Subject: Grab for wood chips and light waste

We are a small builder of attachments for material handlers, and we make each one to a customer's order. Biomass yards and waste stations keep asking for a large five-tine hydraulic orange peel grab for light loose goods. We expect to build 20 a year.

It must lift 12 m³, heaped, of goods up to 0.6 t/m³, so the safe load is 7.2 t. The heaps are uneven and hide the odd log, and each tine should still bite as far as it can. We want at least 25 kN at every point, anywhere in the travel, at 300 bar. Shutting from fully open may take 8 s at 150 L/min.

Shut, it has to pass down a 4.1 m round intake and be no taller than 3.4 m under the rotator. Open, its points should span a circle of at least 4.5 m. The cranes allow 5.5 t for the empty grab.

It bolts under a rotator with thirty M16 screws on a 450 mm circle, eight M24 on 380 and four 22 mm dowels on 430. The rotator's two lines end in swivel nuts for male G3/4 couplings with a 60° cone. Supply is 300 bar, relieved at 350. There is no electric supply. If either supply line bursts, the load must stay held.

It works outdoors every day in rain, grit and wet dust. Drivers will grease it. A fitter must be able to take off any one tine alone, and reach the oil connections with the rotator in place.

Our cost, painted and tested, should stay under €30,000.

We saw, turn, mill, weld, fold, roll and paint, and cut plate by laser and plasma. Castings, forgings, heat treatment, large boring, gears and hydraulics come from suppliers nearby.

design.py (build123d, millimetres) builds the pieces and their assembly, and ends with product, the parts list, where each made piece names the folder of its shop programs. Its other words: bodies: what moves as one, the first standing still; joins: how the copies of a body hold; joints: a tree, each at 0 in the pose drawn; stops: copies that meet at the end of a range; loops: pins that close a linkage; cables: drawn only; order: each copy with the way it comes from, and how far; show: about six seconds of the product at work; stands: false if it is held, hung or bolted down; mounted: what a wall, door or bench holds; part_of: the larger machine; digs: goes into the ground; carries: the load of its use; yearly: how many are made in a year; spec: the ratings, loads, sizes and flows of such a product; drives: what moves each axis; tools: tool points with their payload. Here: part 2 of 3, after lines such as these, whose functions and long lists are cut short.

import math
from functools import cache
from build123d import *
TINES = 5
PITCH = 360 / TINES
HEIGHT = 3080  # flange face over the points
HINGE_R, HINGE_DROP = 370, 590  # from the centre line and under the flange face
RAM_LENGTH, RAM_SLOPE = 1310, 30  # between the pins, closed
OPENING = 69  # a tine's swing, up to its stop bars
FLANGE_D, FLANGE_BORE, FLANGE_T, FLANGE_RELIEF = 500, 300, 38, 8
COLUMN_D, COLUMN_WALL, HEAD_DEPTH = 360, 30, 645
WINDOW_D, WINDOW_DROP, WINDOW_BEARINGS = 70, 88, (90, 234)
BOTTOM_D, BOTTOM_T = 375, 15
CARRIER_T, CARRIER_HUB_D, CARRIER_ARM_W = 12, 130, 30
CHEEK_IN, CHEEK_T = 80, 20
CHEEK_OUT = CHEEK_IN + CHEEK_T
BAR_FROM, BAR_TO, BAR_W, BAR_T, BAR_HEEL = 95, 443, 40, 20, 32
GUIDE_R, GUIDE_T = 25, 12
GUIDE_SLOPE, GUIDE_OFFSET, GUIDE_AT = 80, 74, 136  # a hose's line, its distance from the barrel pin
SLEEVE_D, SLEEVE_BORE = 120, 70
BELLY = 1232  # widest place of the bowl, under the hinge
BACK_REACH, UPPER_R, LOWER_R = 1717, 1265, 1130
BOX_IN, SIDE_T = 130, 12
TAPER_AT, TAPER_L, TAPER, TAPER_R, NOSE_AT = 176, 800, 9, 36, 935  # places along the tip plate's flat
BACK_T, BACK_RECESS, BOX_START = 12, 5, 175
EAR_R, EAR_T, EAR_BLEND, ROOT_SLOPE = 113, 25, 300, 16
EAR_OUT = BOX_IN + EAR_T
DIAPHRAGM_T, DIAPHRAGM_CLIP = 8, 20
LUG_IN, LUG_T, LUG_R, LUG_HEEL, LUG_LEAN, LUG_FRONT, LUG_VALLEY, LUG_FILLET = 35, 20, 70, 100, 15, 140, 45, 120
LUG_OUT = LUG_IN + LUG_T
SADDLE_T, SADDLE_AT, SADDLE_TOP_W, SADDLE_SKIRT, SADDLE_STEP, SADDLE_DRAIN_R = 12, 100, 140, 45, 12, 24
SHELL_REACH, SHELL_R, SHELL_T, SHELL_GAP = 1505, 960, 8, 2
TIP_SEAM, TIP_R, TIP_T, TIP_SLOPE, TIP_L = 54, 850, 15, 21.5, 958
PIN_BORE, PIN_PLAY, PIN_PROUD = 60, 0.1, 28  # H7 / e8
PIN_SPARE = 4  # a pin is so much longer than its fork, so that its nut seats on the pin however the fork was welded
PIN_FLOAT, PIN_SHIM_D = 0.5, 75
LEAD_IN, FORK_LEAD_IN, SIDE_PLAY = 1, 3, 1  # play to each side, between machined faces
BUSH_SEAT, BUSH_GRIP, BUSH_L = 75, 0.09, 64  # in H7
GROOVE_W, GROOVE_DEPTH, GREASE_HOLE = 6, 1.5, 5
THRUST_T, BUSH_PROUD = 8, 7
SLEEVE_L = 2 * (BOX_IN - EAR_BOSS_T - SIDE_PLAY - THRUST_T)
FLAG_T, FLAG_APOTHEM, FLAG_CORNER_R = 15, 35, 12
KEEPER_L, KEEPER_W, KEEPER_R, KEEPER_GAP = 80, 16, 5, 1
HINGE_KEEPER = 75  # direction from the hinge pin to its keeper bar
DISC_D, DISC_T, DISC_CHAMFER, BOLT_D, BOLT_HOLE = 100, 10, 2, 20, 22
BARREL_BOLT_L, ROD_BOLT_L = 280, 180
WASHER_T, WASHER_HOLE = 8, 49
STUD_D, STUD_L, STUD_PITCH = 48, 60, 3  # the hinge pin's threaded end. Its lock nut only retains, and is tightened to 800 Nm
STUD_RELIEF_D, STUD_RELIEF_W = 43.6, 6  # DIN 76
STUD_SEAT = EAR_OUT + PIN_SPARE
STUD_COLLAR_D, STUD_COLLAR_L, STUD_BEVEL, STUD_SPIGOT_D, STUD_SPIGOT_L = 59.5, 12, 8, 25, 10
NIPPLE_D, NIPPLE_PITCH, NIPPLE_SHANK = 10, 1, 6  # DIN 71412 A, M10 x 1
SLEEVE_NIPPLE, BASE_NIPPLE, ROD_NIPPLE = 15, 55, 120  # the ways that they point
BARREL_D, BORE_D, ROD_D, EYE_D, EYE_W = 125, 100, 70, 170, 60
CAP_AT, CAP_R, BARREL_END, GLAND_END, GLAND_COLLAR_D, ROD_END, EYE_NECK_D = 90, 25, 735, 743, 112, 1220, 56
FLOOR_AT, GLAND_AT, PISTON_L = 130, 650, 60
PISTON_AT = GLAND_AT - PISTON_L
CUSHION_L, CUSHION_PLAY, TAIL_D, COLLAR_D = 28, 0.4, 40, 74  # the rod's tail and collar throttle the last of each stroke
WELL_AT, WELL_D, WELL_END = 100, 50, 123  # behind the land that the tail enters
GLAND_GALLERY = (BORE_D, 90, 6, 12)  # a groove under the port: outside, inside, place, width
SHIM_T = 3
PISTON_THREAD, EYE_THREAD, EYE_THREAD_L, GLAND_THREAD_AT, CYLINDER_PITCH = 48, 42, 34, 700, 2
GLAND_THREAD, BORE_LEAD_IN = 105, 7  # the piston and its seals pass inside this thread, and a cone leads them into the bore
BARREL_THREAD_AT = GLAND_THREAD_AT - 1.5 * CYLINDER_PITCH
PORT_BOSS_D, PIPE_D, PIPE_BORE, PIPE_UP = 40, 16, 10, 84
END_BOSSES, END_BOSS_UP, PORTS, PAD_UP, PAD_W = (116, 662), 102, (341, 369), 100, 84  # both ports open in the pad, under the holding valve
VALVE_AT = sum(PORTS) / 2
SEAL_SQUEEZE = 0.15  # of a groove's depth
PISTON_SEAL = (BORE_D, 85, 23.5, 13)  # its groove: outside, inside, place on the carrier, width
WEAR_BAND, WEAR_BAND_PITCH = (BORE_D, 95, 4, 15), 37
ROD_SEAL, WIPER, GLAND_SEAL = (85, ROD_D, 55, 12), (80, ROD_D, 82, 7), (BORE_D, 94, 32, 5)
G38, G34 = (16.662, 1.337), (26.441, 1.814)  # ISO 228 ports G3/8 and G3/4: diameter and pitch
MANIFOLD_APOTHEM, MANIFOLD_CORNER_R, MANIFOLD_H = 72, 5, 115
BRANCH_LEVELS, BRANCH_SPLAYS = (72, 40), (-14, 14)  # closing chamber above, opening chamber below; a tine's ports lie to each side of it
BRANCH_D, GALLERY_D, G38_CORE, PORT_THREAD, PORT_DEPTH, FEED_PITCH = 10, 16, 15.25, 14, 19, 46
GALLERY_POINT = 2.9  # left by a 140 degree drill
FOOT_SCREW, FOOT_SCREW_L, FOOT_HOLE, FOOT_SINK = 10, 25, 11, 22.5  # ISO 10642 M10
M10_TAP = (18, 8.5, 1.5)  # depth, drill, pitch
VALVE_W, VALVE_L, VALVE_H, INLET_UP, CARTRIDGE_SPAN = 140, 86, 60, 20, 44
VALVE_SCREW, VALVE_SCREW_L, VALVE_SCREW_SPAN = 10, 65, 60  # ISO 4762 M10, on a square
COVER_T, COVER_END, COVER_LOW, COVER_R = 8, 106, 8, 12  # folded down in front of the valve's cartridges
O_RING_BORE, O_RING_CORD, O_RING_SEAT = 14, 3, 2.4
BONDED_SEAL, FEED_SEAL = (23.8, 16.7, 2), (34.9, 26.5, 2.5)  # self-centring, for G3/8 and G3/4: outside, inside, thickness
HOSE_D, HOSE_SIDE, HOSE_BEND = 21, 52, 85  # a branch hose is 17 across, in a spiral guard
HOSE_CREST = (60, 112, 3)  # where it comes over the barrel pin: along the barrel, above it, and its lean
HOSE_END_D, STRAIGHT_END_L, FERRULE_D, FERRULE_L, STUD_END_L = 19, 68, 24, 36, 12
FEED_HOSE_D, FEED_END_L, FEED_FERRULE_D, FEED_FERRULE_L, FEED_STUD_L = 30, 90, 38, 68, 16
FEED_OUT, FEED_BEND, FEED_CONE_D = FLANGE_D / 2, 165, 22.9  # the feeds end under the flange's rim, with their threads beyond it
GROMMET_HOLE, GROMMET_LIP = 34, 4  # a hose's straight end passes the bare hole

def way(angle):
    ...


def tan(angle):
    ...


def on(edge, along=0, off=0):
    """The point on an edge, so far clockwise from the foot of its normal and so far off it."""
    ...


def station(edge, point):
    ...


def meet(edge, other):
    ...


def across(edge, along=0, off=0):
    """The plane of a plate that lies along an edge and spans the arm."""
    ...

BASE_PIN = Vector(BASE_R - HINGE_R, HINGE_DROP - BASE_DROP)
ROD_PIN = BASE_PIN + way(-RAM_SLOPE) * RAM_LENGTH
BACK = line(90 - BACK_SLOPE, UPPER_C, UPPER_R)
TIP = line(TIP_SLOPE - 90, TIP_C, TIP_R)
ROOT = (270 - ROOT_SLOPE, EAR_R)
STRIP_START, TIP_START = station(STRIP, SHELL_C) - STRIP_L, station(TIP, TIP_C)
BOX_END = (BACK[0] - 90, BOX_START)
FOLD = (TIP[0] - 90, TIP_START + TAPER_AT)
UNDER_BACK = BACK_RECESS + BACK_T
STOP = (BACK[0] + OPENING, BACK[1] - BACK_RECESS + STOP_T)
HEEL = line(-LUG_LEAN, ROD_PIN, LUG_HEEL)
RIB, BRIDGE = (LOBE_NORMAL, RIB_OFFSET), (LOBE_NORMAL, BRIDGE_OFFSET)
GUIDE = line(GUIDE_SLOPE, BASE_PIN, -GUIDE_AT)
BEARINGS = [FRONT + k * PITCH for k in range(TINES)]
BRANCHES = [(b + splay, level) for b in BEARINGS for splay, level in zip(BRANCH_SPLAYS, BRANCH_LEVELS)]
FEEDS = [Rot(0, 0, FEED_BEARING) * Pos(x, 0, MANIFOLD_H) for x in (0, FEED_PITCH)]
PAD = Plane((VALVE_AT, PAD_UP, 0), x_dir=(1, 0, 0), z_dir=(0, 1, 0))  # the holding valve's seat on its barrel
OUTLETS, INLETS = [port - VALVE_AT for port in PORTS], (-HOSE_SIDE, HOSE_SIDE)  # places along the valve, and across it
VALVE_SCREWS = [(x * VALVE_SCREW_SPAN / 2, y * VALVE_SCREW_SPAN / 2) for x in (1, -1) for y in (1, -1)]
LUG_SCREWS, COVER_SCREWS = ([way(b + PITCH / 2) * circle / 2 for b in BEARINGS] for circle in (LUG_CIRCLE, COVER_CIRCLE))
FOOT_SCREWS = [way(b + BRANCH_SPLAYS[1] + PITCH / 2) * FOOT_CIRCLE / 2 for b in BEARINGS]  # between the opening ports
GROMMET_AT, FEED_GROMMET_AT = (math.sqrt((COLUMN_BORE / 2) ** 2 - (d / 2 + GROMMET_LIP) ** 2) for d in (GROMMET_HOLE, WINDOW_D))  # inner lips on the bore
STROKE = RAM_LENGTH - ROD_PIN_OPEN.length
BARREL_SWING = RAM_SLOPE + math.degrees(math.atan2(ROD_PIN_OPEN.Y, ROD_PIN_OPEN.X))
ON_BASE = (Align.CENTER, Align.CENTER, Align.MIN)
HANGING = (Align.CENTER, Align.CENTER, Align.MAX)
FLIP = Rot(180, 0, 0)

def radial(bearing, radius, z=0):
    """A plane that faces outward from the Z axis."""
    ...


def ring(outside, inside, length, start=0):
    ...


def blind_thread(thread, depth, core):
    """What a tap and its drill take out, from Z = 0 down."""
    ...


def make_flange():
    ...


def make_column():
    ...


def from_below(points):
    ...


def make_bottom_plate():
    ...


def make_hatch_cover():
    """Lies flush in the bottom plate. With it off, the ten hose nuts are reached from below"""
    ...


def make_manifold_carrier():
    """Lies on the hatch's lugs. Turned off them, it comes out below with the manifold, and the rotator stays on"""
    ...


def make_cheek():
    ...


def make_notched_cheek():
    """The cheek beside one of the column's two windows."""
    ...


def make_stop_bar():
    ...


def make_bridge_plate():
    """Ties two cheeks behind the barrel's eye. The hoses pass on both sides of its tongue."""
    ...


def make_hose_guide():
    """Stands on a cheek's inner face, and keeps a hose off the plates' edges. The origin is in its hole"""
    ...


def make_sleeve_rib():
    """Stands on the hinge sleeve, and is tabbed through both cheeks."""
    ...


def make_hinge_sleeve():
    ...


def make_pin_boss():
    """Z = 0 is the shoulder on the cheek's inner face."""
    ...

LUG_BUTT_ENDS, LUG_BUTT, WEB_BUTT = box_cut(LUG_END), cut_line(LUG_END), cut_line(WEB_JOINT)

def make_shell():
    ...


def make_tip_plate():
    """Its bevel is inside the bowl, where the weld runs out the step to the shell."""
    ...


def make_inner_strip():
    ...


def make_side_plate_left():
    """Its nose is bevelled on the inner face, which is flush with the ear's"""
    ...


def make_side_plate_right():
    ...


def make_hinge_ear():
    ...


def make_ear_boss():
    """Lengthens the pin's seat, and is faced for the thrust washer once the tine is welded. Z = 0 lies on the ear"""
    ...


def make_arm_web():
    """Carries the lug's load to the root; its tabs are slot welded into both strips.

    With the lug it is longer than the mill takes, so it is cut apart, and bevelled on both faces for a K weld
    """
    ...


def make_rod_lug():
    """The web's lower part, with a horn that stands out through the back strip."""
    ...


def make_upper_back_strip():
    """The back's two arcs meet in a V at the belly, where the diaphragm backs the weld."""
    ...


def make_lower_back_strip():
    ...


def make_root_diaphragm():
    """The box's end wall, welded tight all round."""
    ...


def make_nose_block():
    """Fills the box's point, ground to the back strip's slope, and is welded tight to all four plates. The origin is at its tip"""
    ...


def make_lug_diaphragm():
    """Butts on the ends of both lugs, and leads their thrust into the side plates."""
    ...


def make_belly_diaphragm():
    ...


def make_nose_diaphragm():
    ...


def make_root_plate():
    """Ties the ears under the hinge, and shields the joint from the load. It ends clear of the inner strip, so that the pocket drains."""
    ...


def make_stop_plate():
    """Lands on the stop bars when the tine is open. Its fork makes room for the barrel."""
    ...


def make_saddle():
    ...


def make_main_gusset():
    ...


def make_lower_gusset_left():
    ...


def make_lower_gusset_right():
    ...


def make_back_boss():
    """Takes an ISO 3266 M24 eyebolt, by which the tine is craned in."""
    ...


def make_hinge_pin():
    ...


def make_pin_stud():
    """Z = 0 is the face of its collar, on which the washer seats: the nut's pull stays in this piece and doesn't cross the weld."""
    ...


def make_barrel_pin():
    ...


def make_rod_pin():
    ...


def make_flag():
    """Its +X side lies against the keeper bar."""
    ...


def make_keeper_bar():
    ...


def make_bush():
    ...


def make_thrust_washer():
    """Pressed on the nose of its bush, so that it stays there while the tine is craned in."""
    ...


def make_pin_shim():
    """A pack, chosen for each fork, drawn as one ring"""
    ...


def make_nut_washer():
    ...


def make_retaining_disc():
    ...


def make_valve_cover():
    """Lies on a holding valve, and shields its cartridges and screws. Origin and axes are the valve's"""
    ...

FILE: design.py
def make_manifold():
    """Two chambers, each with five ISO 228 G3/8 ports on flats of their own: all piston sides above, all rod sides below.

    Each port runs to the middle at its thread's core size, so that a burr and a brush reach the crossings through it.
    """
    flats = [(bearing, MANIFOLD_APOTHEM) for bearing, _ in BRANCHES]
    with BuildPart() as manifold:
        with BuildSketch() as outline:
            Polygon(*[meet(flats[n - 1], flat) for n, flat in enumerate(flats)], align=None)
            fillet(outline.vertices(), MANIFOLD_CORNER_R)
        extrude(amount=MANIFOLD_H)
        with Locations([radial(bearing, MANIFOLD_APOTHEM, level) for bearing, level in BRANCHES]):
            Cylinder(G38[0] / 2, PORT_THREAD, align=HANGING, mode=Mode.SUBTRACT)
            Cylinder(G38_CORE / 2, MANIFOLD_APOTHEM, align=HANGING, mode=Mode.SUBTRACT)
        for feed, level in zip(FEEDS, BRANCH_LEVELS):
            with Locations(feed):  # ISO 228 G3/4
                Cylinder(G34[0] / 2, PORT_DEPTH, align=HANGING, mode=Mode.SUBTRACT)
            with Locations((feed.position.X, feed.position.Y, level - GALLERY_D / 2)):
                Cylinder(GALLERY_D / 2, MANIFOLD_H, align=ON_BASE, mode=Mode.SUBTRACT)
                Cone(0, GALLERY_D / 2, GALLERY_POINT, align=HANGING, mode=Mode.SUBTRACT)
        with Locations(from_below(FOOT_SCREWS)):
            add(blind_thread(FOOT_SCREW, *M10_TAP[:2]), mode=Mode.SUBTRACT)
    return manifold.part


# ---- The bought cylinder. X runs from the barrel pin to the rod pin, Y is up
def turned(*profile):
    with BuildPart() as piece:
        with BuildSketch():
            Polygon(*[(x, d / 2) for x, d in profile], align=None)
        revolve(axis=Axis.X)
    return piece.part


def groove(size, carrier_at):
    outside, inside, at, width = size
    x = carrier_at + at
    return turned((x, inside), (x + width, inside), (x + width, outside), (x, outside))


def seal(size, carrier_at):
    """Drawn as sold: its crown stands proud of the groove, and is squeezed by the rod or the bore."""
    outside, inside, at, width = size
    floor, mouth = (outside, inside) if inside == ROD_D else (inside, outside)
    crown, middle = mouth + SEAL_SQUEEZE * (mouth - floor), carrier_at + at + width / 2
    return turned((middle - 0.45 * width, floor), (middle + 0.45 * width, floor), (middle + 0.25 * width, crown), (middle - 0.25 * width, crown))


def eye(nipple_way):
    with BuildPart() as piece:
        add(ring(EYE_D, BUSH_SEAT, EYE_W, -EYE_W / 2))
        chamfer(piece.edges().filter_by(GeomType.CIRCLE), LEAD_IN)
        with Locations(radial(nipple_way, EYE_D / 2)):
            Cylinder(NIPPLE_D / 2, NIPPLE_SHANK + 2, align=HANGING, mode=Mode.SUBTRACT)
            Cylinder(GREASE_HOLE / 2, EYE_D / 2, align=HANGING, mode=Mode.SUBTRACT)
    return piece.part


def make_cylinder_barrel():
    upright = lambda x, up=0: Plane((x, up, 0), z_dir=(0, 1, 0))
    with BuildPart() as barrel:
        add(turned((CAP_AT, 0), (BARREL_END, 0), (BARREL_END, BARREL_D), (CAP_AT, BARREL_D)))
        fillet(barrel.edges().filter_by(GeomType.CIRCLE).sort_by(Axis.X)[0], CAP_R)
        add(eye(BASE_NIPPLE))
        with Locations((CAP_AT, 0, 0)):
            Box(40, ROD_D, EYE_W - 4 * LEAD_IN, align=(Align.MAX, Align.CENTER, Align.CENTER))
        with Locations((VALVE_AT, 0, 0)):
            Box(VALVE_L, PAD_UP, PAD_W, align=(Align.CENTER, Align.MIN, Align.CENTER))
        for end, port in zip(END_BOSSES, PORTS):
            with Locations(upright(end)):
                Cylinder(PORT_BOSS_D / 2, END_BOSS_UP, align=ON_BASE)
            with Locations(Plane.YZ.offset((end + port) / 2)), Locations((PIPE_UP, 0)):
                Cylinder(PIPE_D / 2, abs(port - end))
                Cylinder(PIPE_BORE / 2, abs(port - end), mode=Mode.SUBTRACT)
            with Locations(upright(end)):
                Cylinder(PIPE_BORE / 2 + 1, PIPE_UP + 8, align=ON_BASE, mode=Mode.SUBTRACT)
            with Locations(upright(port, PAD_UP)):
                Cylinder(PIPE_BORE / 2 + 1, PAD_UP - PIPE_UP + 8, align=HANGING, mode=Mode.SUBTRACT)
        with Locations(PAD), Locations(VALVE_SCREWS):
            add(blind_thread(VALVE_SCREW, *M10_TAP[:2]), mode=Mode.SUBTRACT)
        land = TAIL_D + CUSHION_PLAY
        add(turned((WELL_AT, 0), (BARREL_END, 0), (BARREL_END, GLAND_THREAD), (BARREL_THREAD_AT, GLAND_THREAD),
                   (BARREL_THREAD_AT - BORE_LEAD_IN, BORE_D), (FLOOR_AT, BORE_D), (FLOOR_AT, land), (WELL_END, land),
                   (WELL_END, WELL_D), (WELL_AT, WELL_D)), mode=Mode.SUBTRACT)
    return barrel.part


def make_cylinder_gland():
    """The needles and check valves of the two cushions aren't drawn"""
    bore, land, deep = ROD_D + 0.2, COLLAR_D + CUSHION_PLAY, GLAND_AT + CUSHION_L + 2
    with BuildPart() as gland:
        add(turned((GLAND_AT, land), (deep, land), (deep, bore), (GLAND_END, bore), (GLAND_END, GLAND_COLLAR_D), (BARREL_END, GLAND_COLLAR_D),
                   (BARREL_END, GLAND_THREAD), (GLAND_THREAD_AT, GLAND_THREAD), (GLAND_THREAD_AT, BORE_D), (GLAND_AT, BORE_D)))
        add([groove(size, GLAND_AT) for size in (ROD_SEAL, WIPER, GLAND_SEAL, GLAND_GALLERY)], mode=Mode.SUBTRACT)
        with Locations(Plane((END_BOSSES[1], 0, 0), z_dir=(0, 1, 0))):
            Cylinder(PIPE_BORE / 2, BORE_D, mode=Mode.SUBTRACT)
    return gland.part


def make_rod_seal():
    return seal(ROD_SEAL, GLAND_AT)


def make_wiper():
    return seal(WIPER, GLAND_AT)


def make_gland_seal():
    return seal(GLAND_SEAL, GLAND_AT)


def make_piston():
    with BuildPart() as piston:
        add(groove((BORE_D - 0.4, PISTON_THREAD, 0, PISTON_L), PISTON_AT))
        add([groove(PISTON_SEAL, PISTON_AT), make_wear_band(), Pos(WEAR_BAND_PITCH, 0, 0) * make_wear_band()], mode=Mode.SUBTRACT)
    return piston.part


def make_piston_seal():
    return seal(PISTON_SEAL, PISTON_AT)


def make_wear_band():
    return groove(WEAR_BAND, PISTON_AT)


def make_piston_rod():
    tail, collar, shoulder, tip = PISTON_AT - CUSHION_L, GLAND_AT + CUSHION_L, ROD_END - SHIM_T, ROD_END + EYE_THREAD_L
    return turned((tail, 0), (tip, 0), (tip, EYE_THREAD), (shoulder, EYE_THREAD), (shoulder, ROD_D - 6), (shoulder - 3, ROD_D), (collar, ROD_D),
                  (collar, COLLAR_D - 2), (collar - 10, COLLAR_D), (GLAND_AT, COLLAR_D), (GLAND_AT, PISTON_THREAD), (PISTON_AT, PISTON_THREAD),
                  (PISTON_AT, TAIL_D), (tail + 10, TAIL_D), (tail, TAIL_D - 2))


def make_eye_shim():
    """A pack of 0 to 6, in tenths, chosen so that the shell just shuts as the piston ends its stroke: 1 here is 7 at the point"""
    return groove((EYE_NECK_D, EYE_THREAD + 0.2, -SHIM_T, SHIM_T), ROD_END)


def make_rod_eye():
    with BuildPart() as rod_eye:
        add(Pos(RAM_LENGTH, 0, 0) * eye(ROD_NIPPLE))
        add(turned((ROD_END, 0), (ROD_END + 25, 0), (ROD_END + 25, EYE_NECK_D), (ROD_END, EYE_NECK_D)))
        with Locations(Plane((ROD_END, 0, 0), z_dir=(-1, 0, 0))):
            add(blind_thread(EYE_THREAD, EYE_THREAD_L + 3, EYE_THREAD - CYLINDER_PITCH), mode=Mode.SUBTRACT)
    return rod_eye.part


# ---- Bought fittings and fasteners
def hexagon(across_flats, start, height):
    with BuildPart() as piece:
        with BuildSketch(Plane.XY.offset(start)):
            RegularPolygon(across_flats / 2, 6, major_radius=False)
        extrude(amount=height)
        with BuildSketch(Plane.XZ):
            flat, corner, bevel = across_flats / 2, across_flats * 0.58, min(across_flats / 16, height / 4)
            end = start + height
            Polygon((0, start), (flat - 0.2, start), (corner, start + bevel), (corner, end - bevel), (flat - 0.2, end), (0, end), align=None)
        revolve(axis=Axis.Z, mode=Mode.INTERSECT)
    return piece.part


def lock_nut(thread, across_flats, hex_h, height):
    with BuildPart() as nut:
        add(hexagon(across_flats, 0, hex_h))
        with Locations((0, 0, hex_h)):
            Cone(0.47 * across_flats, 0.4 * across_flats, height - hex_h, align=ON_BASE)
        Hole(thread / 2)
    return nut.part


def make_hinge_nut():
    return lock_nut(STUD_D, 75, 38, 48)


def make_bolt_nut():
    return lock_nut(BOLT_D, 30, 18, 24)


def through_bolt(length):
    with BuildPart() as bolt:
        add(hexagon(30, 0, 12.5))
        Cylinder(BOLT_D / 2, length, align=HANGING)
    return bolt.part


def make_barrel_bolt():
    return through_bolt(BARREL_BOLT_L)


def make_rod_bolt():
    return through_bolt(ROD_BOLT_L)


def make_grease_nipple():
    with BuildPart() as nipple:
        Cylinder(NIPPLE_D / 2, NIPPLE_SHANK, align=HANGING)
        add(hexagon(11, 0, 4))
        Cylinder(2.5, 10, align=ON_BASE)
        with Locations((0, 0, 11)):
            Sphere(3.25)
    return nipple.part


def make_foot_screw():
    with BuildPart() as screw:
        Cone(FOOT_SCREW / 2, 11.2, 6.2, align=HANGING)
        Cylinder(FOOT_SCREW / 2, FOOT_SCREW_L, align=HANGING)
        with BuildSketch():
            RegularPolygon(3, 6, major_radius=False)
        extrude(amount=-4.4, mode=Mode.SUBTRACT)
    return screw.part


def make_valve_screw():
    with BuildPart() as screw:
        Cylinder(8, VALVE_SCREW, align=ON_BASE)
        Cylinder(VALVE_SCREW / 2, VALVE_SCREW_L, align=HANGING)
        with BuildSketch(Plane.XY.offset(VALVE_SCREW)):
            RegularPolygon(4, 6, major_radius=False)
        extrude(amount=-5.5, mode=Mode.SUBTRACT)
    return screw.part


def valve_inlet(y):
    """One of the two in the valve's rear face, which looks toward the barrel pin."""
    return Pos(0, y) * radial(180, VALVE_L / 2, INLET_UP).location


def make_holding_valve():
    """Lies on its barrel's pad, with X along the barrel. Its inlets are ISO 228 G3/8. Its poppets and pilot ways aren't drawn"""
    with BuildPart() as valve:
        Box(VALVE_L, VALVE_W, VALVE_H, align=ON_BASE)
        with Locations([Pos(0, side * CARTRIDGE_SPAN / 2) * radial(0, VALVE_L / 2, VALVE_H / 2).location for side in (1, -1)]):
            add([hexagon(32, 0, 42), hexagon(17, 42, 14)])  # a cartridge for each way, with its adjuster
        for x, y in zip(OUTLETS, INLETS):
            with Locations(valve_inlet(y)):
                Cylinder(G38[0] / 2, PORT_DEPTH, align=HANGING, mode=Mode.SUBTRACT)
                Cylinder(BRANCH_D / 2, VALVE_L / 2 + x, align=HANGING, mode=Mode.SUBTRACT)
            with Locations((x, 0)):
                Cylinder(BRANCH_D / 2, INLET_UP, align=ON_BASE, mode=Mode.SUBTRACT)
                Cylinder(O_RING_BORE / 2 + O_RING_CORD, O_RING_SEAT, align=ON_BASE, mode=Mode.SUBTRACT)
            with BuildSketch(Plane.XY.offset(INLET_UP)):
                SlotCenterPoint((x, y / 2), (x, y), BRANCH_D + 2)
            extrude(amount=BRANCH_D / 2 + 1, both=True, mode=Mode.SUBTRACT)
        with Locations([(0, y, VALVE_H) for y in INLETS]):  # for the cover's screws
            add(blind_thread(FOOT_SCREW, *M10_TAP[:2]), mode=Mode.SUBTRACT)
        with Locations((0, 0, VALVE_H)), Locations(VALVE_SCREWS):
            CounterBoreHole(5.5, 9, VALVE_SCREW)
    return valve.part


def make_valve_o_ring():
    with BuildPart() as o_ring:
        Torus((O_RING_BORE + O_RING_CORD) / 2, O_RING_CORD / 2)
    return o_ring.part


def make_bonded_seal():
    """Its rubber lip grips the stud and centres it. Steel ring and rubber are drawn as one"""
    return ring(*BONDED_SEAL)


def make_feed_seal():
    return ring(*FEED_SEAL)


def stud_end(thread, length, seal, across_flats):
    """An ISO 1179 stud, whose round collar backs the whole seal. Z = 0 is the collar's face."""
    with BuildPart() as stud:
        Cylinder(thread[0] / 2, length, align=HANGING)
        Cylinder(math.ceil(seal[0]) / 2, 3, align=ON_BASE)
        add(hexagon(across_flats, 3, length - 3))
    return stud.part


def make_feed_hose_end():
    with BuildPart() as end:
        add(stud_end(G34, FEED_STUD_L, FEED_SEAL, 32))
        Cylinder(G34[0] / 2, FEED_END_L, align=ON_BASE)
        with Locations((0, 0, FEED_END_L)):
            Cylinder(FEED_FERRULE_D / 2, FEED_FERRULE_L, align=HANGING)
        Hole(GALLERY_D / 2)
    return end.part


def make_feed_coupling():
    """A feed hose's outer end. Its ISO 8434-6 cone takes the swivel nut of the rotator's line, in the open."""
    with BuildPart() as end:
        add(make_feed_hose_end())
        with Locations((0, 0, -FEED_STUD_L)):
            Cone(FEED_CONE_D / 2, 0, FEED_CONE_D / 2 / tan(30), align=ON_BASE, mode=Mode.SUBTRACT)
    return end.part


def make_straight_hose_end():
    """The stud adaptor and the swivel end on it are drawn as one"""
    with BuildPart() as end:
        add([stud_end(G38, STUD_END_L, BONDED_SEAL, 22), hexagon(22, STUD_END_L + 2, 15)])
        Cylinder(HOSE_END_D / 2, STRAIGHT_END_L, align=ON_BASE)
        with Locations((0, 0, STRAIGHT_END_L)):
            Cylinder(FERRULE_D / 2, FERRULE_L, align=HANGING)
        Hole(BRANCH_D / 2)
    return end.part


def grommet(bore, hole, panel):
    """Z = 0 is the face of one lip. It is slit along one side, to go round its hose; the slit is drawn shut"""
    with BuildPart() as piece:
        add(ring(hole + 2 * GROMMET_LIP, bore, panel + 2 * GROMMET_LIP, -GROMMET_LIP))
        add(ring(hole + 4 * GROMMET_LIP, hole, panel), mode=Mode.SUBTRACT)
    return piece.part


def make_hose_grommet():
    return grommet(HOSE_D, GROMMET_HOLE, COLUMN_D / 2 - GROMMET_AT)


def make_guide_grommet():
    return grommet(HOSE_D, GROMMET_HOLE, GUIDE_T)


def make_feed_grommet():
    return grommet(FEED_FERRULE_D - 0.5, WINDOW_D, COLUMN_D / 2 - FEED_GROMMET_AT)


# ---- Places
FRAMES = [Plane(way(b) * HINGE_R + Vector(0, 0, HEIGHT - HINGE_DROP), x_dir=way(b), z_dir=way(b - 90)).location for b in BEARINGS]
RAM = Pos(BASE_PIN) * Rot(0, 0, -RAM_SLOPE)
HEAD_FLOOR = Pos(0, 0, HEIGHT - HEAD_DEPTH)
HATCH_FACE, MANIFOLD_SEAT = HEAD_FLOOR * Pos(0, 0, -BOTTOM_T), HEAD_FLOOR * Pos(0, 0, CARRIER_T)
VALVE_SEAT = RAM * PAD.location
FEED_PORTS = [MANIFOLD_SEAT * feed for feed in FEEDS]
WINDOWS = [radial(b, 0, HEIGHT - WINDOW_DROP).location for b in WINDOW_BEARINGS]
BRANCH_WAYS = [MANIFOLD_SEAT * radial(bearing, 0, level).location for bearing, level in BRANCHES]
BRANCH_PORTS = [branch * Pos(0, 0, MANIFOLD_APOTHEM) for branch in BRANCH_WAYS]
VALVE_PORTS = [VALVE_SEAT * valve_inlet(y) for y in INLETS]
ON_SEAL, ON_FEED_SEAL = Pos(0, 0, BONDED_SEAL[2]), Pos(0, 0, FEED_SEAL[2])
GUIDES = [across(GUIDE, station(GUIDE, BASE_PIN) - GUIDE_OFFSET).location * Rot(0, 0, turn) * Pos(0, -HOSE_SIDE) for turn in (0, 180)]
SEALED_PORTS = [port for k, frame in enumerate(FRAMES) for port in [frame * p for p in VALVE_PORTS] + BRANCH_PORTS[2 * k:2 * k + 2]]
FEED_ENDS, COUPLINGS = [port * ON_FEED_SEAL for port in FEED_PORTS], [window * Pos(0, 0, FEED_OUT) * FLIP for window in WINDOWS]
FOOT_SCREW_SEATS = [HEAD_FLOOR * seat for seat in from_below(FOOT_SCREWS)] + [HATCH_FACE * seat for seat in from_below(LUG_SCREWS + COVER_SCREWS)]
FOOT_SCREW_SEATS += [frame * VALVE_SEAT * Pos(0, y, VALVE_H + COVER_T) for frame in FRAMES for y in INLETS]  # the valve covers' screws are the same
PIN_JOINTS = [(Rot(0, 0, HINGE_KEEPER), EAR_OUT), (Pos(BASE_PIN) * Rot(0, 0, STOP[0]), CHEEK_OUT), (Pos(ROD_PIN) * Rot(0, 0, HEEL[0]), LUG_OUT)]
CHEEK_SEATS = [(frame * Pos(0, 0, z), (b + side * PITCH / 2) % 360 in WINDOW_BEARINGS)
               for b, frame in zip(BEARINGS, FRAMES) for z, side in ((CHEEK_IN, -1), (-CHEEK_OUT, 1))]


def each(piece, *places):
    """Copies on all five tines, tine by tine."""
    return [frame * place * piece for frame in FRAMES for place in places or [Pos()]]


def pair(inner, thickness):
    return Pos(0, 0, inner), Pos(0, 0, -inner - thickness)


def facing(z):
    return Pos(0, 0, z), FLIP * Pos(0, 0, z)


if __name__ == "__main__":
    cheek, notched_cheek = make_cheek(), make_notched_cheek()
    bonded_seal, straight_end, hose_grommet = make_bonded_seal(), make_straight_hose_end(), make_hose_grommet()
    feed_seal, feed_end, coupling, feed_grommet = make_feed_seal(), make_feed_hose_end(), make_feed_coupling(), make_feed_grommet()
    valve_screw, foot_screw, o_ring = make_valve_screw(), make_foot_screw(), make_valve_o_ring()
    main_gusset_turn = Pos(0, -BELLY) * FLIP * Pos(0, BELLY)
    nose_face = (FOLD[0], FOLD[1] - 3 * DIAPHRAGM_T)
    assembly = Compound(children=[
        Pos(0, 0, HEIGHT - FLANGE_T) * make_flange(),  # Flange-1
        HEAD_FLOOR * make_column(),  # Column-1
        HATCH_FACE * make_bottom_plate(),  # Bottom plate-1
        HATCH_FACE * make_hatch_cover(),  # Hatch cover-1
        *[seat * cheek for seat, notched in CHEEK_SEATS if not notched],  # Cheek
        *[seat * notched_cheek for seat, notched in CHEEK_SEATS if notched],  # Notched cheek
        *each(make_stop_bar(), *[Pos(on(STOP, BAR_FROM)) * Rot(0, 0, STOP[0] - 90) * z for z in pair(CHEEK_OUT, BAR_T)]),  # Stop bar
        *each(make_bridge_plate(), across(BRIDGE).location),  # Bridge plate
        *each(make_hose_guide(), *GUIDES),  # Hose guide
        *each(make_sleeve_rib(), across(RIB).location),  # Sleeve rib
        *each(make_hinge_sleeve(), Rot(0, 0, SLEEVE_NIPPLE)),  # Hinge sleeve
        *each(make_pin_boss(), *[Pos(BASE_PIN) * z for z in facing(CHEEK_IN)]),  # Pin boss
        *each(make_shell()),  # Shell
        *each(make_tip_plate()),  # Tip plate
        *each(make_inner_strip()),  # Inner strip
        *each(make_side_plate_left()),  # Side plate left
        *each(make_side_plate_right()),  # Side plate right
        *each(make_hinge_ear(), *pair(BOX_IN, EAR_T)),  # Hinge ear
        *each(make_ear_boss(), *[z * FLIP for z in facing(BOX_IN)]),  # Ear boss
        *each(make_arm_web(), *pair(LUG_IN, LUG_T)),  # Arm web
        *each(make_rod_lug(), *pair(LUG_IN, LUG_T)),  # Rod lug
        *each(make_upper_back_strip()),  # Upper back strip
        *each(make_lower_back_strip()),  # Lower back strip
        *each(make_root_diaphragm(), across(BOX_END, UNDER_BACK - BACK[1]).location),  # Root diaphragm
        *each(make_lug_diaphragm(), across(LUG_BUTT, station(LUG_BUTT, LUG_BUTT_ENDS[1]) + DIAPHRAGM_CLIP / 2).location),  # Lug diaphragm
        *each(make_belly_diaphragm(), across((90, -BELLY), SHELL_REACH - HINGE_R, -DIAPHRAGM_T / 2).location),  # Belly diaphragm
        *each(make_nose_diaphragm(), across(nose_face, station(nose_face, on(TIP))).location * Rot(0, 0, 180)),  # Nose diaphragm
        *each(make_nose_block(), across(TIP, TIP_START + NOSE_AT).location),  # Nose block
        *each(make_root_plate(), across(ROOT).location),  # Root plate
        *each(make_stop_plate(), across(BACK, BOX_START, -BACK_RECESS).location),  # Stop plate
        *each(make_saddle(), across(HEEL, station(HEEL, ROD_PIN) + SADDLE_AT).location),  # Saddle
        *each(make_main_gusset(), Pos(), main_gusset_turn),  # Main gusset
        *each(make_lower_gusset_left()),  # Lower gusset left
        *each(make_lower_gusset_right()),  # Lower gusset right
        *each(make_back_boss(), across((0, BACK_REACH - HINGE_R - BACK_RECESS), BELLY).location),  # Back boss
        *each(make_keeper_bar(), *[at * Pos(FLAG_APOTHEM + KEEPER_GAP, 0, z) for at, z in PIN_JOINTS]),  # Keeper bar
        *each(make_flag(), *[at * Pos(0, 0, z) for at, z in PIN_JOINTS]),  # Flag
        *each(make_hinge_pin()),  # Hinge pin
        *each(make_pin_stud(), facing(STUD_SEAT)[1]),  # Pin stud
        *each(make_pin_shim(), *[at * facing(z)[1] for at, z in PIN_JOINTS]),  # Pin shim
        *each(make_nut_washer(), facing(STUD_SEAT)[1]),  # Nut washer
        *each(make_hinge_nut(), facing(STUD_SEAT + WASHER_T)[1]),  # Hinge nut
        *each(make_barrel_pin(), Pos(BASE_PIN)),  # Barrel pin
        *each(make_rod_pin(), Pos(ROD_PIN)),  # Rod pin
        *each(make_barrel_bolt(), Pos(BASE_PIN) * Pos(0, 0, CHEEK_OUT + PIN_PROUD)),  # Barrel bolt
        *each(make_rod_bolt(), Pos(ROD_PIN) * Pos(0, 0, LUG_OUT + PIN_PROUD)),  # Rod bolt
        *each(make_retaining_disc(), *[at * facing(z + PIN_SPARE)[1] for at, z in PIN_JOINTS[1:]]),  # Retaining disc
        *each(make_bolt_nut(), *[at * facing(z + PIN_SPARE + DISC_T)[1] for at, z in PIN_JOINTS[1:]]),  # Bolt nut
        *each(make_bush(), *facing(SLEEVE_L / 2 + BUSH_PROUD - BUSH_L / 2), RAM * Rot(0, 0, BASE_NIPPLE), RAM * Pos(RAM_LENGTH, 0) * Rot(0, 0, ROD_NIPPLE)),  # Bush
        *each(make_thrust_washer(), *facing(SLEEVE_L / 2)),  # Thrust washer

        *each(make_grease_nipple(), radial(SLEEVE_NIPPLE, SLEEVE_D / 2).location, RAM * radial(BASE_NIPPLE, EYE_D / 2).location,
              RAM * Pos(RAM_LENGTH, 0) * radial(ROD_NIPPLE, EYE_D / 2).location),  # Grease nipple
        *each(make_cylinder_barrel(), RAM),  # Cylinder barrel
        *each(make_cylinder_gland(), RAM),  # Cylinder gland
        *each(make_rod_seal(), RAM),  # Rod seal
        *each(make_wiper(), RAM),  # Wiper
        *each(make_gland_seal(), RAM),  # Gland seal
        *each(make_piston_rod(), RAM),  # Piston rod
        *each(make_piston(), RAM),  # Piston
        *each(make_piston_seal(), RAM),  # Piston seal
        *each(make_wear_band(), RAM, RAM * Pos(WEAR_BAND_PITCH, 0)),  # Wear band
        *each(make_eye_shim(), RAM),  # Eye shim
        *each(make_rod_eye(), RAM),  # Rod eye
        *[port * ON_SEAL * straight_end for port in SEALED_PORTS],  # Straight hose end
        *[port * bonded_seal for port in SEALED_PORTS],  # Bonded seal
        *[branch * Pos(0, 0, GROMMET_AT) * hose_grommet for branch in BRANCH_WAYS],  # Hose grommet
        *each(make_guide_grommet(), *GUIDES),  # Guide grommet
        HEAD_FLOOR * make_manifold_carrier(),  # Manifold carrier-1
        MANIFOLD_SEAT * make_manifold(),  # Manifold-1
        *[place * foot_screw for place in FOOT_SCREW_SEATS],  # Foot screw
        *each(make_holding_valve(), VALVE_SEAT),  # Holding valve
        *each(o_ring, *[VALVE_SEAT * Pos(x, 0, O_RING_SEAT / 2) for x in OUTLETS]),  # Valve O-ring
        *each(valve_screw, *[VALVE_SEAT * Pos(x, y, VALVE_H - VALVE_SCREW) for x, y in VALVE_SCREWS]),  # Valve screw
        *each(make_valve_cover(), VALVE_SEAT),  # Valve cover
        *[port * feed_seal for port in FEED_PORTS],  # Feed seal
        *[place * feed_end for place in FEED_ENDS],  # Feed hose end
        *[place * coupling for place in COUPLINGS],  # Feed coupling
        *[window * Pos(0, 0, FEED_GROMMET_AT) * feed_grommet for window in WINDOWS],  # Feed grommet
    ])


# ---- The product
PER_TINE = {"Stop bar": 2, "Pin boss": 2, "Hinge ear": 2, "Ear boss": 2, "Arm web": 2, "Rod lug": 2, "Main gusset": 2, "Keeper bar": 3, "Flag": 3, "Pin shim": 3,
            "Retaining disc": 2, "Bolt nut": 2, "Bush": 4, "Thrust washer": 2, "Grease nipple": 3, "Wear band": 2,
            "Hose guide": 2, "Hose grommet": 2, "Guide grommet": 2, "Straight hose end": 4, "Bonded seal": 4,
            "Valve O-ring": 2, "Valve screw": 4}
ALL = range(TINES)
SIDES = ("left", "right")
LEFT, RIGHT, UP, DOWN = Vector(0, 0, 1), Vector(0, 0, -1), way(90), way(-90)
HINGE, BASE, ROD = 0, 1, 2  # a tine's three pins


def of(k, piece, i=0):
    """The name of tine k's i-th copy of a piece."""
    return f"{piece}-{k * PER_TINE.get(piece, 1) + i + 1}"


def every(k, *pieces):
    return [of(k, piece, i) for piece in pieces for i in range(PER_TINE.get(piece, 1))]


def cheek_of(k, i):
    notched = [n for _, n in CHEEK_SEATS[:2 * k + i + 1]]
    return f"{'Notched cheek' if notched[-1] else 'Cheek'}-{notched.count(notched[-1])}"


def spot(k, point):
    return [round(v, 3) for v in (FRAMES[k] * Pos(point)).position]


def aim(k, direction):
    return [round(v, 6) for v in (FRAMES[k] * Pos(direction)).position - FRAMES[k].position]


def put(k, copies, direction, travel):
    return {"put": [copies] if isinstance(copies, str) else copies, "from": aim(k, direction), "travel": travel}


def head_welds(k):
    """MAG fillets of 0.7 times the thinner plate. A cheek is welded to the column from both sides: a fillet of 10 inside,
    and outside the V between it and its neighbour, 14 wide at the root, is filled 15 deep."""
    seams = [(of(k, "Sleeve rib"), of(k, "Hinge sleeve")), (of(k, "Bridge plate"), "Column-1"), (of(k, "Keeper bar", BASE), cheek_of(k, 0))]
    for i in (0, 1):
        mates = ["Column-1", "Flange-1", "Bottom plate-1", of(k, "Stop bar", i), of(k, "Pin boss", i), of(k, "Hose guide", i),
                 *every(k, "Hinge sleeve", "Sleeve rib", "Bridge plate")]
        seams += [(cheek_of(k, i), mate) for mate in mates]
    return seams


def tine_welds(k):
    """MAG. The butts in the bowl, in the webs and at the ears are welded through: gouged from the back, and welded from that side too.
    The webs' tabs are slot welded and all else has unbroken fillets, so that the box is tight."""
    shell, tip, strip, upper, lower = every(k, "Shell", "Tip plate", "Inner strip", "Upper back strip", "Lower back strip")
    root, thrust, belly, nose, block = every(k, "Root diaphragm", "Lug diaphragm", "Belly diaphragm", "Nose diaphragm", "Nose block")
    seams = [(shell, tip), (shell, strip), (upper, lower), (root, strip), (root, upper), (belly, shell), (nose, tip), (block, tip), (block, lower),
             (of(k, "Stop plate"), upper), (of(k, "Saddle"), upper), (of(k, "Back boss"), upper), (of(k, "Back boss"), lower),
             (of(k, "Keeper bar", HINGE), of(k, "Hinge ear")), (of(k, "Keeper bar", ROD), of(k, "Rod lug"))]
    for i, hand in enumerate(SIDES):
        side, low, main = of(k, f"Side plate {hand}"), of(k, f"Lower gusset {hand}"), of(k, "Main gusset", i)
        ear, web, lug = of(k, "Hinge ear", i), of(k, "Arm web", i), of(k, "Rod lug", i)
        seams += [(side, mate) for mate in (shell, tip, strip, thrust, belly, nose, block, upper, lower, ear, main, low)]
        seams += [(ear, mate) for mate in (strip, root, upper, of(k, "Root plate"), of(k, "Ear boss", i))]
        seams += [(web, mate) for mate in (strip, upper, lug, root)]
        seams += [(lug, mate) for mate in (strip, upper, thrust, of(k, "Saddle"))] + [(main, shell), (low, tip)]
    return seams + [(of(k, "Flag", HINGE), of(k, "Hinge pin")), (of(k, "Pin stud"), of(k, "Hinge pin")), (of(k, "Flag", ROD), of(k, "Rod pin"))]


def bracket_steps(k):
    """Two cheeks with all that they carry, welded up on the bench. The rib sets their distance."""
    names, cheeks = [f"cheek {k + 1} {hand}" for hand in SIDES], []
    for i, side in enumerate((LEFT, RIGHT)):
        steps = [{"put": [cheek_of(k, i)]}, put(k, [of(k, "Pin boss", i), of(k, "Hose guide", i)], -side, 40), put(k, of(k, "Stop bar", i), side, 30)]
        cheeks += [{"group": names[i], "steps": steps + [put(k, of(k, "Keeper bar", BASE), side, 30)] * (side is LEFT)}]
    bracket = [{"put": [of(k, "Hinge sleeve")]}, put(k, of(k, "Sleeve rib"), way(RIB[0] + 90), 60), put(k, f"@{names[0]}", LEFT, 120),
               put(k, f"@{names[1]}", RIGHT, 120)]
    # The bridge plate follows once the cheeks' inner seams are laid
    return [*cheeks, {"group": f"bracket {k + 1}", "steps": bracket}, put(k, f"@bracket {k + 1}", way(0), 300), put(k, of(k, "Bridge plate"), UP, 400)]


def bench_steps(k):
    """Ear and side plate, and lug and web, are butted on the bench, where both faces can be reached."""
    groups = []
    for i, (hand, side) in enumerate(zip(SIDES, (LEFT, RIGHT))):
        ear = [put(k, of(k, "Hinge ear", i), side, 40), put(k, of(k, "Ear boss", i), -side, 30)]
        groups += [{"group": f"side {k + 1} {hand}", "steps": [{"put": [of(k, f"Side plate {hand}")]}, *ear]},
                   {"group": f"web {k + 1} {hand}", "steps": [{"put": [of(k, "Rod lug", i)]}, put(k, of(k, "Arm web", i), side, 30)]}]
    return groups


def tine_steps(k):
    """In the jig, from the bowl outward."""
    steps = [{"put": [of(k, "Shell")]}, put(k, of(k, "Tip plate"), way(-TIP_SEAM - 90), 100), put(k, of(k, "Inner strip"), way(120), 400),
             put(k, of(k, "Root diaphragm"), way(BACK[0]), 60), put(k, of(k, "Belly diaphragm"), way(0), 60),
             put(k, every(k, "Nose diaphragm", "Nose block"), way(TIP[0]), 60)]
    steps += [put(k, f"@web {k + 1} {hand}", way(45), 320) for hand in SIDES] + [put(k, of(k, "Lug diaphragm"), way(LUG_BUTT[0] + 30), 60)]
    steps += [{"put": [f"@side {k + 1} {hand}"], "path": [aim(k, side * 50), aim(k, (way(-10) + side) * 300)]} for hand, side in zip(SIDES, (LEFT, RIGHT))]
    steps += [put(k, of(k, "Root plate"), way(ROOT[0]), 60), put(k, of(k, "Upper back strip"), way(55), 500), put(k, of(k, "Lower back strip"), way(-40), 200),
              put(k, of(k, "Stop plate"), way(BACK[0]), 60), put(k, of(k, "Saddle"), way(10), 80), put(k, of(k, "Back boss"), way(0), 60)]
    for i, (hand, side) in enumerate(zip(SIDES, (LEFT, RIGHT))):
        steps += [put(k, of(k, "Main gusset", i), way(0), 260), put(k, of(k, f"Lower gusset {hand}"), way(TIP[0]), 230)]
    steps += [put(k, [of(k, "Keeper bar", HINGE), of(k, "Keeper bar", ROD)], LEFT, 30)]
    return [*bench_steps(k), {"group": f"tine {k + 1}", "steps": steps}]


def pin_steps(k):
    stud = [put(k, of(k, "Pin stud"), RIGHT, 2 * STUD_SPIGOT_L)]
    return [{"group": f"{pin.lower()} {k + 1}", "steps": [{"put": [of(k, pin)]}, put(k, of(k, "Flag", i), LEFT, 50), *stud * (i == HINGE)]}
            for i, pin in enumerate(("Hinge pin", "Barrel pin", "Rod pin"))]


def bush_steps(k):
    steps = [put(k, of(k, "Grease nipple", HINGE), way(SLEEVE_NIPPLE), 20)]
    for i, side in enumerate((LEFT, RIGHT)):
        steps += [put(k, of(k, "Bush", i), side, BUSH_L), put(k, of(k, "Thrust washer", i), side, 20)]
    return steps


def hanging_steps(k):
    """The pin comes in along the next arm with a flat of its flag toward it, and is turned to its keeper as it is pushed home.
    Turned or not, the flag clears the next tine's nut, so any tine comes off alone."""
    journal, play, twist = EAR_OUT + STUD_SEAT + 1, (PIN_BORE - STUD_D) / 2 - 0.2, 60 - HINGE_KEEPER
    path = [aim(k, LEFT * journal), aim(k, way(0) * play), aim(k, LEFT * (STUD_L - 0.5)), aim(k, way(-15) * 2000)]
    return [put(k, f"@tine {k + 1}", way(-ROOT_SLOPE), 900), {"put": [f"@hinge pin {k + 1}"], "path": path, "lead": journal * 360 / twist, "at": spot(k, Vector())},
            put(k, of(k, "Pin shim", HINGE), RIGHT, STUD_L + 10), put(k, of(k, "Nut washer"), RIGHT, STUD_L + 5), put(k, of(k, "Hinge nut"), RIGHT, STUD_L)]


def cylinder_steps(k):
    ram = [{"put": every(k, *BARREL_PARTS, *ROD_PARTS)}, put(k, [of(k, "Bush", 2), of(k, "Bush", 3)], LEFT, BUSH_L + 10),
           put(k, of(k, "Grease nipple", BASE), way(BASE_NIPPLE - RAM_SLOPE), 20), put(k, of(k, "Grease nipple", ROD), way(ROD_NIPPLE - RAM_SLOPE), 20)]
    valve = [every(k, piece) for piece in ("Valve O-ring", "Holding valve", "Valve screw", "Valve cover")] + [valve_cover_screws(k)]
    ram += [put(k, copies, way(90 - RAM_SLOPE), VALVE_SCREW_L + 10) for copies in valve]
    steps = [{"group": f"cylinder {k + 1}", "steps": ram}, put(k, f"@cylinder {k + 1}", way(90 - RAM_SLOPE), 400)]
    for i, (pin, bolt, half, length) in enumerate((("barrel pin", "Barrel bolt", CHEEK_OUT, BARREL_BOLT_L), ("rod pin", "Rod bolt", LUG_OUT, ROD_BOLT_L))):
        steps += [put(k, f"@{pin} {k + 1}", LEFT, 2 * half + PIN_SPARE + 2), put(k, of(k, bolt), LEFT, length + 5),
                  put(k, of(k, "Pin shim", BASE + i), RIGHT, 60), put(k, of(k, "Retaining disc", i), RIGHT, 55), put(k, of(k, "Bolt nut", i), RIGHT, 45)]
    for i in (0, 1):
        steps += [put(k, of(k, "Bonded seal", i), way(180 - RAM_SLOPE), 20), put(k, of(k, "Straight hose end", i), way(180 - RAM_SLOPE), 60)]
    return steps


def axis_of(place, length=1):
    return [round(v, 6) for v in (place * Pos(0, 0, length)).position - place.position]


def foot_screws(batch):
    return put(0, [f"Foot screw-{batch * TINES + k + 1}" for k in ALL], DOWN, 40)


def valve_cover_screws(k):
    """They follow the three batches in the head."""
    return [f"Foot screw-{3 * TINES + 2 * k + n}" for n in (1, 2)]


def manifold_steps():
    """The manifold is built up on the carrier, and lowered in through the flange. The feed hoses are then led out of the windows."""
    steps = [{"put": ["Manifold carrier-1"]}, put(0, "Manifold-1", UP, 20), foot_screws(0),
             put(0, ["Feed seal-1", "Feed seal-2"], UP, 20), put(0, ["Feed hose end-1", "Feed hose end-2"], UP, 40)]
    steps = [{"group": "manifold", "steps": steps}, put(0, "@manifold", UP, HEAD_DEPTH + 20), foot_screws(1)]
    for n, window in enumerate(WINDOWS, 1):
        steps += [{"put": [f"Feed grommet-{n}"], "from": axis_of(window), "travel": 120},
                  {"put": [f"Feed coupling-{n}"], "from": axis_of(window), "travel": 120}]
    return steps


def branch_steps(k):
    """A hose's straight end comes up behind the hinge sleeve and goes in through the column. Its nut is tightened through the hatch."""
    steps = []
    for i in (0, 1):
        name, branch = f"hose end {k + 1} {('closing', 'opening')[i]}", BRANCH_WAYS[2 * k + i]
        inward = lambda copy, start: {"put": [copy], "path": [axis_of(branch, BOTTOM_D / 2 + 3 - start), aim(k, DOWN * 200)]}
        seal = {"put": [of(k, "Bonded seal", 2 + i)], "from": axis_of(branch, -1), "travel": 20}
        steps += [{"group": name, "steps": [{"put": [of(k, "Straight hose end", 2 + i)]}, seal]}, inward(f"@{name}", MANIFOLD_APOTHEM - STUD_END_L),
                  inward(of(k, "Hose grommet", i), GROMMET_AT - GROMMET_LIP), put(k, of(k, "Guide grommet", i), way(GUIDE_SLOPE), 25)]
    return steps


def through(body, place, z, sense=1):
    """A cable's point on the Z axis of a place."""
    return [body, [round(v, 3) for v in (place * Pos(0, 0, z)).position], axis_of(place, sense)]


def hose(k, i):
    """Out of the column, up behind the rib, through the guide, over the barrel pin and along the barrel

    It is 880 or 910 long between its ends. Only the part beyond the guide moves: as the barrel swings up it bows out over the pin, at R90 or more.
    """
    branch, guide, barrel = BRANCH_WAYS[2 * k + i], FRAMES[k] * GUIDES[i], f"barrel {k + 1}"
    aside, outside = Vector(0, 0, HOSE_SIDE * (1, -1)[i]), COLUMN_D / 2 + GROMMET_LIP
    bend_from = (FRAMES[k].inverse() * branch * Pos(0, 0, outside)).position
    point = lambda body, p, direction: [body, spot(k, p + aside), aim(k, direction)]
    on_barrel = lambda x, up, lean: point(barrel, (RAM * Pos(x, up)).position, way(lean - RAM_SLOPE))
    route = [through("head", branch, MANIFOLD_APOTHEM + BONDED_SEAL[2] + STRAIGHT_END_L), through("head", branch, outside),
             point("head", Vector(bend_from.X + HOSE_BEND, bend_from.Y + HOSE_BEND), UP),
             through("head", guide, -GROMMET_LIP), through("head", guide, GUIDE_T + GROMMET_LIP),
             point("head", BASE_PIN + way(GUIDE_SLOPE + 90) * (GUIDE_OFFSET + 3), way(GUIDE_SLOPE - 10)),
             on_barrel(*HOSE_CREST), on_barrel(VALVE_AT - VALVE_L / 2 - BONDED_SEAL[2] - STRAIGHT_END_L, PAD_UP + INLET_UP, 0)]
    return {"d": HOSE_D, "finish": "black rubber", "through": route}


def feed_hose(n):
    """From the manifold up the column and out of a window"""
    rise = HEIGHT - WINDOW_DROP - FEED_BEND - FEED_ENDS[n].position.Z
    return {"d": FEED_HOSE_D, "finish": "black rubber",
            "through": [through("head", FEED_ENDS[n], FEED_END_L), through("head", FEED_ENDS[n], rise), through("head", COUPLINGS[n], FEED_END_L, -1)]}


def made(name, material="structural steel S355", finish="#e6e01e paint", **more):
    return {name: {"folder": name.lower().replace(" ", "_"), "material": material, "finish": finish, **more}}


def thread(male, d, pitch, start, end):
    return {"male": male, "d": d, "pitch": pitch, "from": list(start), "to": list(end)}


def bought(name, sold_as, finish, material, grams, *threads, **more):
    return {name: {"bought": sold_as, "finish": finish, "material": material, "grams": grams, **({"threads": list(threads)} if threads else {}), **more}}


def cylinder_thread(male, d, start, length):
    return thread(male, d, CYLINDER_PITCH, (start, 0, 0), (start + length, 0, 0))


def nipple_thread(centre, direction):
    return thread(False, NIPPLE_D, NIPPLE_PITCH, *[Vector(centre, 0) + way(direction) * (EYE_D / 2 - depth) for depth in (0, NIPPLE_SHANK + 2)])


PAINTED = ["Flange", "Column", "Bottom plate", "Cheek", "Notched cheek", "Stop bar", "Bridge plate", "Sleeve rib", "Hinge sleeve", "Pin boss",
           "Hose guide", "Hatch cover", "Valve cover", "Manifold carrier", "Keeper bar", "Flag", "Nut washer", "Retaining disc"]
TINE_PARTS = ["Shell", "Tip plate", "Inner strip", "Side plate left", "Side plate right", "Hinge ear", "Ear boss", "Arm web", "Rod lug", "Upper back strip",
              "Lower back strip", "Root diaphragm", "Lug diaphragm", "Belly diaphragm", "Nose diaphragm", "Root plate", "Stop plate", "Saddle", "Main gusset",
              "Lower gusset left", "Lower gusset right", "Back boss", "Nose block"]
BARREL_PARTS = ["Cylinder barrel", "Cylinder gland", "Rod seal", "Wiper", "Gland seal"]
ROD_PARTS = ["Piston rod", "Piston", "Piston seal", "Wear band", "Eye shim", "Rod eye"]
CYLINDER = "double-acting hydraulic cylinder 100/70 x 460, cushioned at both ends, 350 bar"
FEED_THREAD = thread(True, *G34, (0, 0, 0), (0, 0, -FEED_STUD_L))
PIN_STEEL = "alloy steel 42CrMo4"
WORKING_BAR, RATED_BAR, FLOW, SAFE_LOAD_KG = 300, 350, 150, 7200  # flow in litres a minute
CLOSED_W, MASS_KG = 3530, 4810
PISTON_AREA = math.pi * BORE_D**2 / 4
OPEN, SHUT = -round(STROKE, 2), 0

pieces = {}
for entry in [
    *[made(name) for name in PAINTED + TINE_PARTS],
    *[made(name, "wear steel 450 HB") for name in ("Tip plate", "Nose block")],
    *[made(name, PIN_STEEL) for name in ("Hinge pin", "Barrel pin", "Rod pin")],
    made("Pin stud", PIN_STEEL, threads=[thread(True, STUD_D, STUD_PITCH, (0, 0, STUD_RELIEF_W), (0, 0, STUD_L))]),
    made("Bush", PIN_STEEL, "steel"),
    made("Thrust washer", "phosphor bronze", "bronze"),
    made("Manifold", finish="zinc steel"),
    bought("Cylinder barrel", CYLINDER, "black paint", "steel", 36000, nipple_thread(0, BASE_NIPPLE),
           cylinder_thread(False, GLAND_THREAD, BARREL_THREAD_AT, BARREL_END - BARREL_THREAD_AT),
           *[thread(False, VALVE_SCREW, M10_TAP[2], (VALVE_AT + x, PAD_UP, y), (VALVE_AT + x, PAD_UP - M10_TAP[0], y)) for x, y in VALVE_SCREWS]),
    bought("Cylinder gland", CYLINDER, "black paint", "ductile iron", 2400, cylinder_thread(True, GLAND_THREAD, GLAND_THREAD_AT, BARREL_END - GLAND_THREAD_AT)),
    bought("Rod seal", CYLINDER, "blue plastic", "TPU", 26),
    bought("Wiper", CYLINDER, "black rubber", "TPU", 10),
    bought("Gland seal", CYLINDER, "black rubber", "rubber NBR", 6),
    bought("Piston rod", CYLINDER, "chrome", "steel", 18600,
           cylinder_thread(True, PISTON_THREAD, PISTON_AT, PISTON_L), cylinder_thread(True, EYE_THREAD, ROD_END, EYE_THREAD_L)),
    bought("Piston", CYLINDER, "steel", "steel", 2500, cylinder_thread(False, PISTON_THREAD, PISTON_AT, PISTON_L)),
    bought("Piston seal", CYLINDER, "blue plastic", "TPU", 34),
    bought("Wear band", CYLINDER, "brown plastic", "phenolic laminate", 15),
    bought("Eye shim", CYLINDER, "steel", "steel", 25),
    bought("Rod eye", CYLINDER, "black paint", "steel", 8300, nipple_thread(RAM_LENGTH, ROD_NIPPLE),
           cylinder_thread(False, EYE_THREAD, ROD_END, EYE_THREAD_L + 3)),
    bought("Hinge nut", "lock nut DIN 985 M48 x 3", "zinc steel", "steel", 1000, thread(False, STUD_D, STUD_PITCH, (0, 0, 0), (0, 0, 48))),
    bought("Pin shim", f"shim rings DIN 988 {PIN_BORE} x {PIN_SHIM_D}", "steel", "steel", 44),
    bought("Grease nipple", "grease nipple DIN 71412 A M10 x 1", "blackened steel", "steel", 7,
           thread(True, NIPPLE_D, NIPPLE_PITCH, (0, 0, 0), (0, 0, -NIPPLE_SHANK))),
    bought("Holding valve", "double counterbalance valve to bolt on a cylinder, pilot ratio 4:1, set to 350 bar, G3/8, 60 L/min", "zinc steel", "steel", 5800,
           *[thread(False, *G38, (-VALVE_L / 2, y, INLET_UP), (PORT_DEPTH - VALVE_L / 2, y, INLET_UP)) for y in INLETS],
           *[thread(False, FOOT_SCREW, M10_TAP[2], (0, y, VALVE_H), (0, y, VALVE_H - M10_TAP[0])) for y in INLETS]),
    bought("Bonded seal", "self-centring bonded seal G3/8, steel and NBR", "zinc steel", "steel", 3),
    bought("Feed seal", "self-centring bonded seal G3/4, steel and NBR", "zinc steel", "steel", 7),
    bought("Feed hose end", "crimped hose end DN19, G3/4 stud, 420 bar", "blackened steel", "steel", 600, FEED_THREAD),
    bought("Feed coupling", "crimped hose end DN19, male G3/4 with 60 degree cone, 420 bar", "blackened steel", "steel", 600, FEED_THREAD, hosted=True),
    bought("Straight hose end", "crimped hose end DN10, straight swivel on a G3/8 stud adaptor, 420 bar", "blackened steel", "steel", 190,
           thread(True, *G38, (0, 0, 0), (0, 0, -STUD_END_L))),
    bought("Hose grommet", f"long split rubber grommet, {HOSE_D} bore, for a {GROMMET_HOLE} hole", "black rubber", "rubber NBR", 32),
    bought("Guide grommet", f"split rubber grommet, {HOSE_D} bore, for a {GROMMET_HOLE} hole", "black rubber", "rubber NBR", 18),
    bought("Feed grommet", f"split rubber grommet, {FEED_FERRULE_D} bore, for a {WINDOW_D} hole", "black rubber", "rubber NBR", 150),
    {"Barrel bolt": {"bought": f"ISO4017 M{BOLT_D}x{BARREL_BOLT_L}"}, "Rod bolt": {"bought": f"ISO4017 M{BOLT_D}x{ROD_BOLT_L}"},
     "Bolt nut": {"bought": f"ISO7040 M{BOLT_D}"}, "Foot screw": {"bought": f"ISO10642 M{FOOT_SCREW}x{FOOT_SCREW_L}"},
     "Valve screw": {"bought": f"ISO4762 M{VALVE_SCREW}x{VALVE_SCREW_L}"},
     "Valve O-ring": {"bought": f"ORING {O_RING_BORE}x{O_RING_CORD}", "material": "rubber NBR"}},
]:
    pieces.update(entry)

bodies, joints = {"head": ["Flange-1"]}, []
for k in ALL:
    tine, barrel, rod = (f"{body} {k + 1}" for body in ("tine", "barrel", "rod"))
    bodies[tine] = [*every(k, *TINE_PARTS, "Hinge pin", "Pin stud", "Nut washer", "Hinge nut", "Rod pin", "Rod bolt"),
                    *[of(k, piece, i) for piece in ("Keeper bar", "Flag", "Pin shim") for i in (HINGE, ROD)], of(k, "Retaining disc", 1), of(k, "Bolt nut", 1)]
    bodies[barrel] = [*every(k, *BARREL_PARTS, "Holding valve", "Valve O-ring", "Valve screw", "Valve cover"), *valve_cover_screws(k),
                      *every(k, "Straight hose end")[:2], *every(k, "Bonded seal")[:2], of(k, "Bush", 2), of(k, "Grease nipple", BASE)]
    bodies[rod] = [*every(k, *ROD_PARTS), of(k, "Bush", 3), of(k, "Grease nipple", ROD)]
    joints += [
        {"name": f"hinge {k + 1}", "type": "hinge", "on": "head", "moves": tine, "at": spot(k, Vector()), "axis": aim(k, LEFT), "range": [0, OPENING]},
        {"name": f"barrel pin {k + 1}", "type": "hinge", "on": "head", "moves": barrel, "at": spot(k, BASE_PIN), "axis": aim(k, LEFT),
         "range": [0, round(BARREL_SWING, 2)]},
        {"name": f"ram {k + 1}", "type": "slide", "on": barrel, "moves": rod, "at": spot(k, BASE_PIN + way(-RAM_SLOPE) * GLAND_AT),
         "axis": aim(k, way(-RAM_SLOPE)), "range": [OPEN, SHUT]},
    ]

product = {
    "name": "Five-tine hydraulic orange peel grab, 12 m3",
    "yearly": 20,
    "pieces": pieces,
    "bodies": bodies,
    # Weld beads aren't drawn. Foot screws and valve screws are also set in thread lock
    "joins": [[a, b, "weld"] for a, b in [("Flange-1", "Column-1"), ("Bottom plate-1", "Column-1")]]
    + [[a, b, "weld"] for k in ALL for a, b in [*head_welds(k), *tine_welds(k), (of(k, "Flag", BASE), of(k, "Barrel pin"))]]
    + [[of(k, "Bush", i), of(k, seat), "press"] for k in ALL for i, seat in enumerate(("Hinge sleeve", "Hinge sleeve", "Cylinder barrel", "Rod eye"))]
    + [[of(k, "Thrust washer", i), of(k, "Bush", i), "press"] for k in ALL for i in (0, 1)]
    + [[of(k, piece, i), seat, "snap"] for k in ALL for i in (0, 1)
       for piece, seat in (("Hose grommet", "Column-1"), ("Guide grommet", of(k, "Hose guide", i)))]
    + [join for n in (1, 2) for join in ([f"Feed grommet-{n}", "Column-1", "snap"], [f"Feed coupling-{n}", f"Feed grommet-{n}", "press"])],
    "joints": joints,
    "loops": [{"between": [f"rod {k + 1}", f"tine {k + 1}"], "at": spot(k, ROD_PIN), "axis": aim(k, LEFT)} for k in ALL],
    # Both ends are reached in the cylinder's cushions. Open, the stop bars take the tine with 6.6 of the stroke to spare
    "stops": [stop for k in ALL for stop in (
        {"joint": f"ram {k + 1}", "at": OPEN, "between": [of(k, "Stop plate"), of(k, "Stop bar")]},
        {"joint": f"ram {k + 1}", "at": SHUT, "between": every(k, "Piston", "Cylinder gland")})],
    # Forces are for closing. Opening pulls 120 kN, of which a tine's weight takes 33 at most: an open grab carries no load.
    # All five rams share the oil that flows in, so that each tine closes as far as the load lets it. When the flow stops, each ram's own valve locks it
    "drives": [{"joint": f"ram {k + 1}", "by": every(k, "Cylinder barrel", "Piston rod"), "rated": round(PISTON_AREA * WORKING_BAR / 10),
                "peak": round(PISTON_AREA * RATED_BAR / 10), "speed": round(FLOW * 1e6 / 60 / TINES / PISTON_AREA)} for k in ALL],
    "tools": [{"on": of(k, "Tip plate"), "at": spot(k, on(TIP, TIP_START + TAPER_AT, -TIP_T)), "payload_kg": SAFE_LOAD_KG / TINES} for k in ALL],
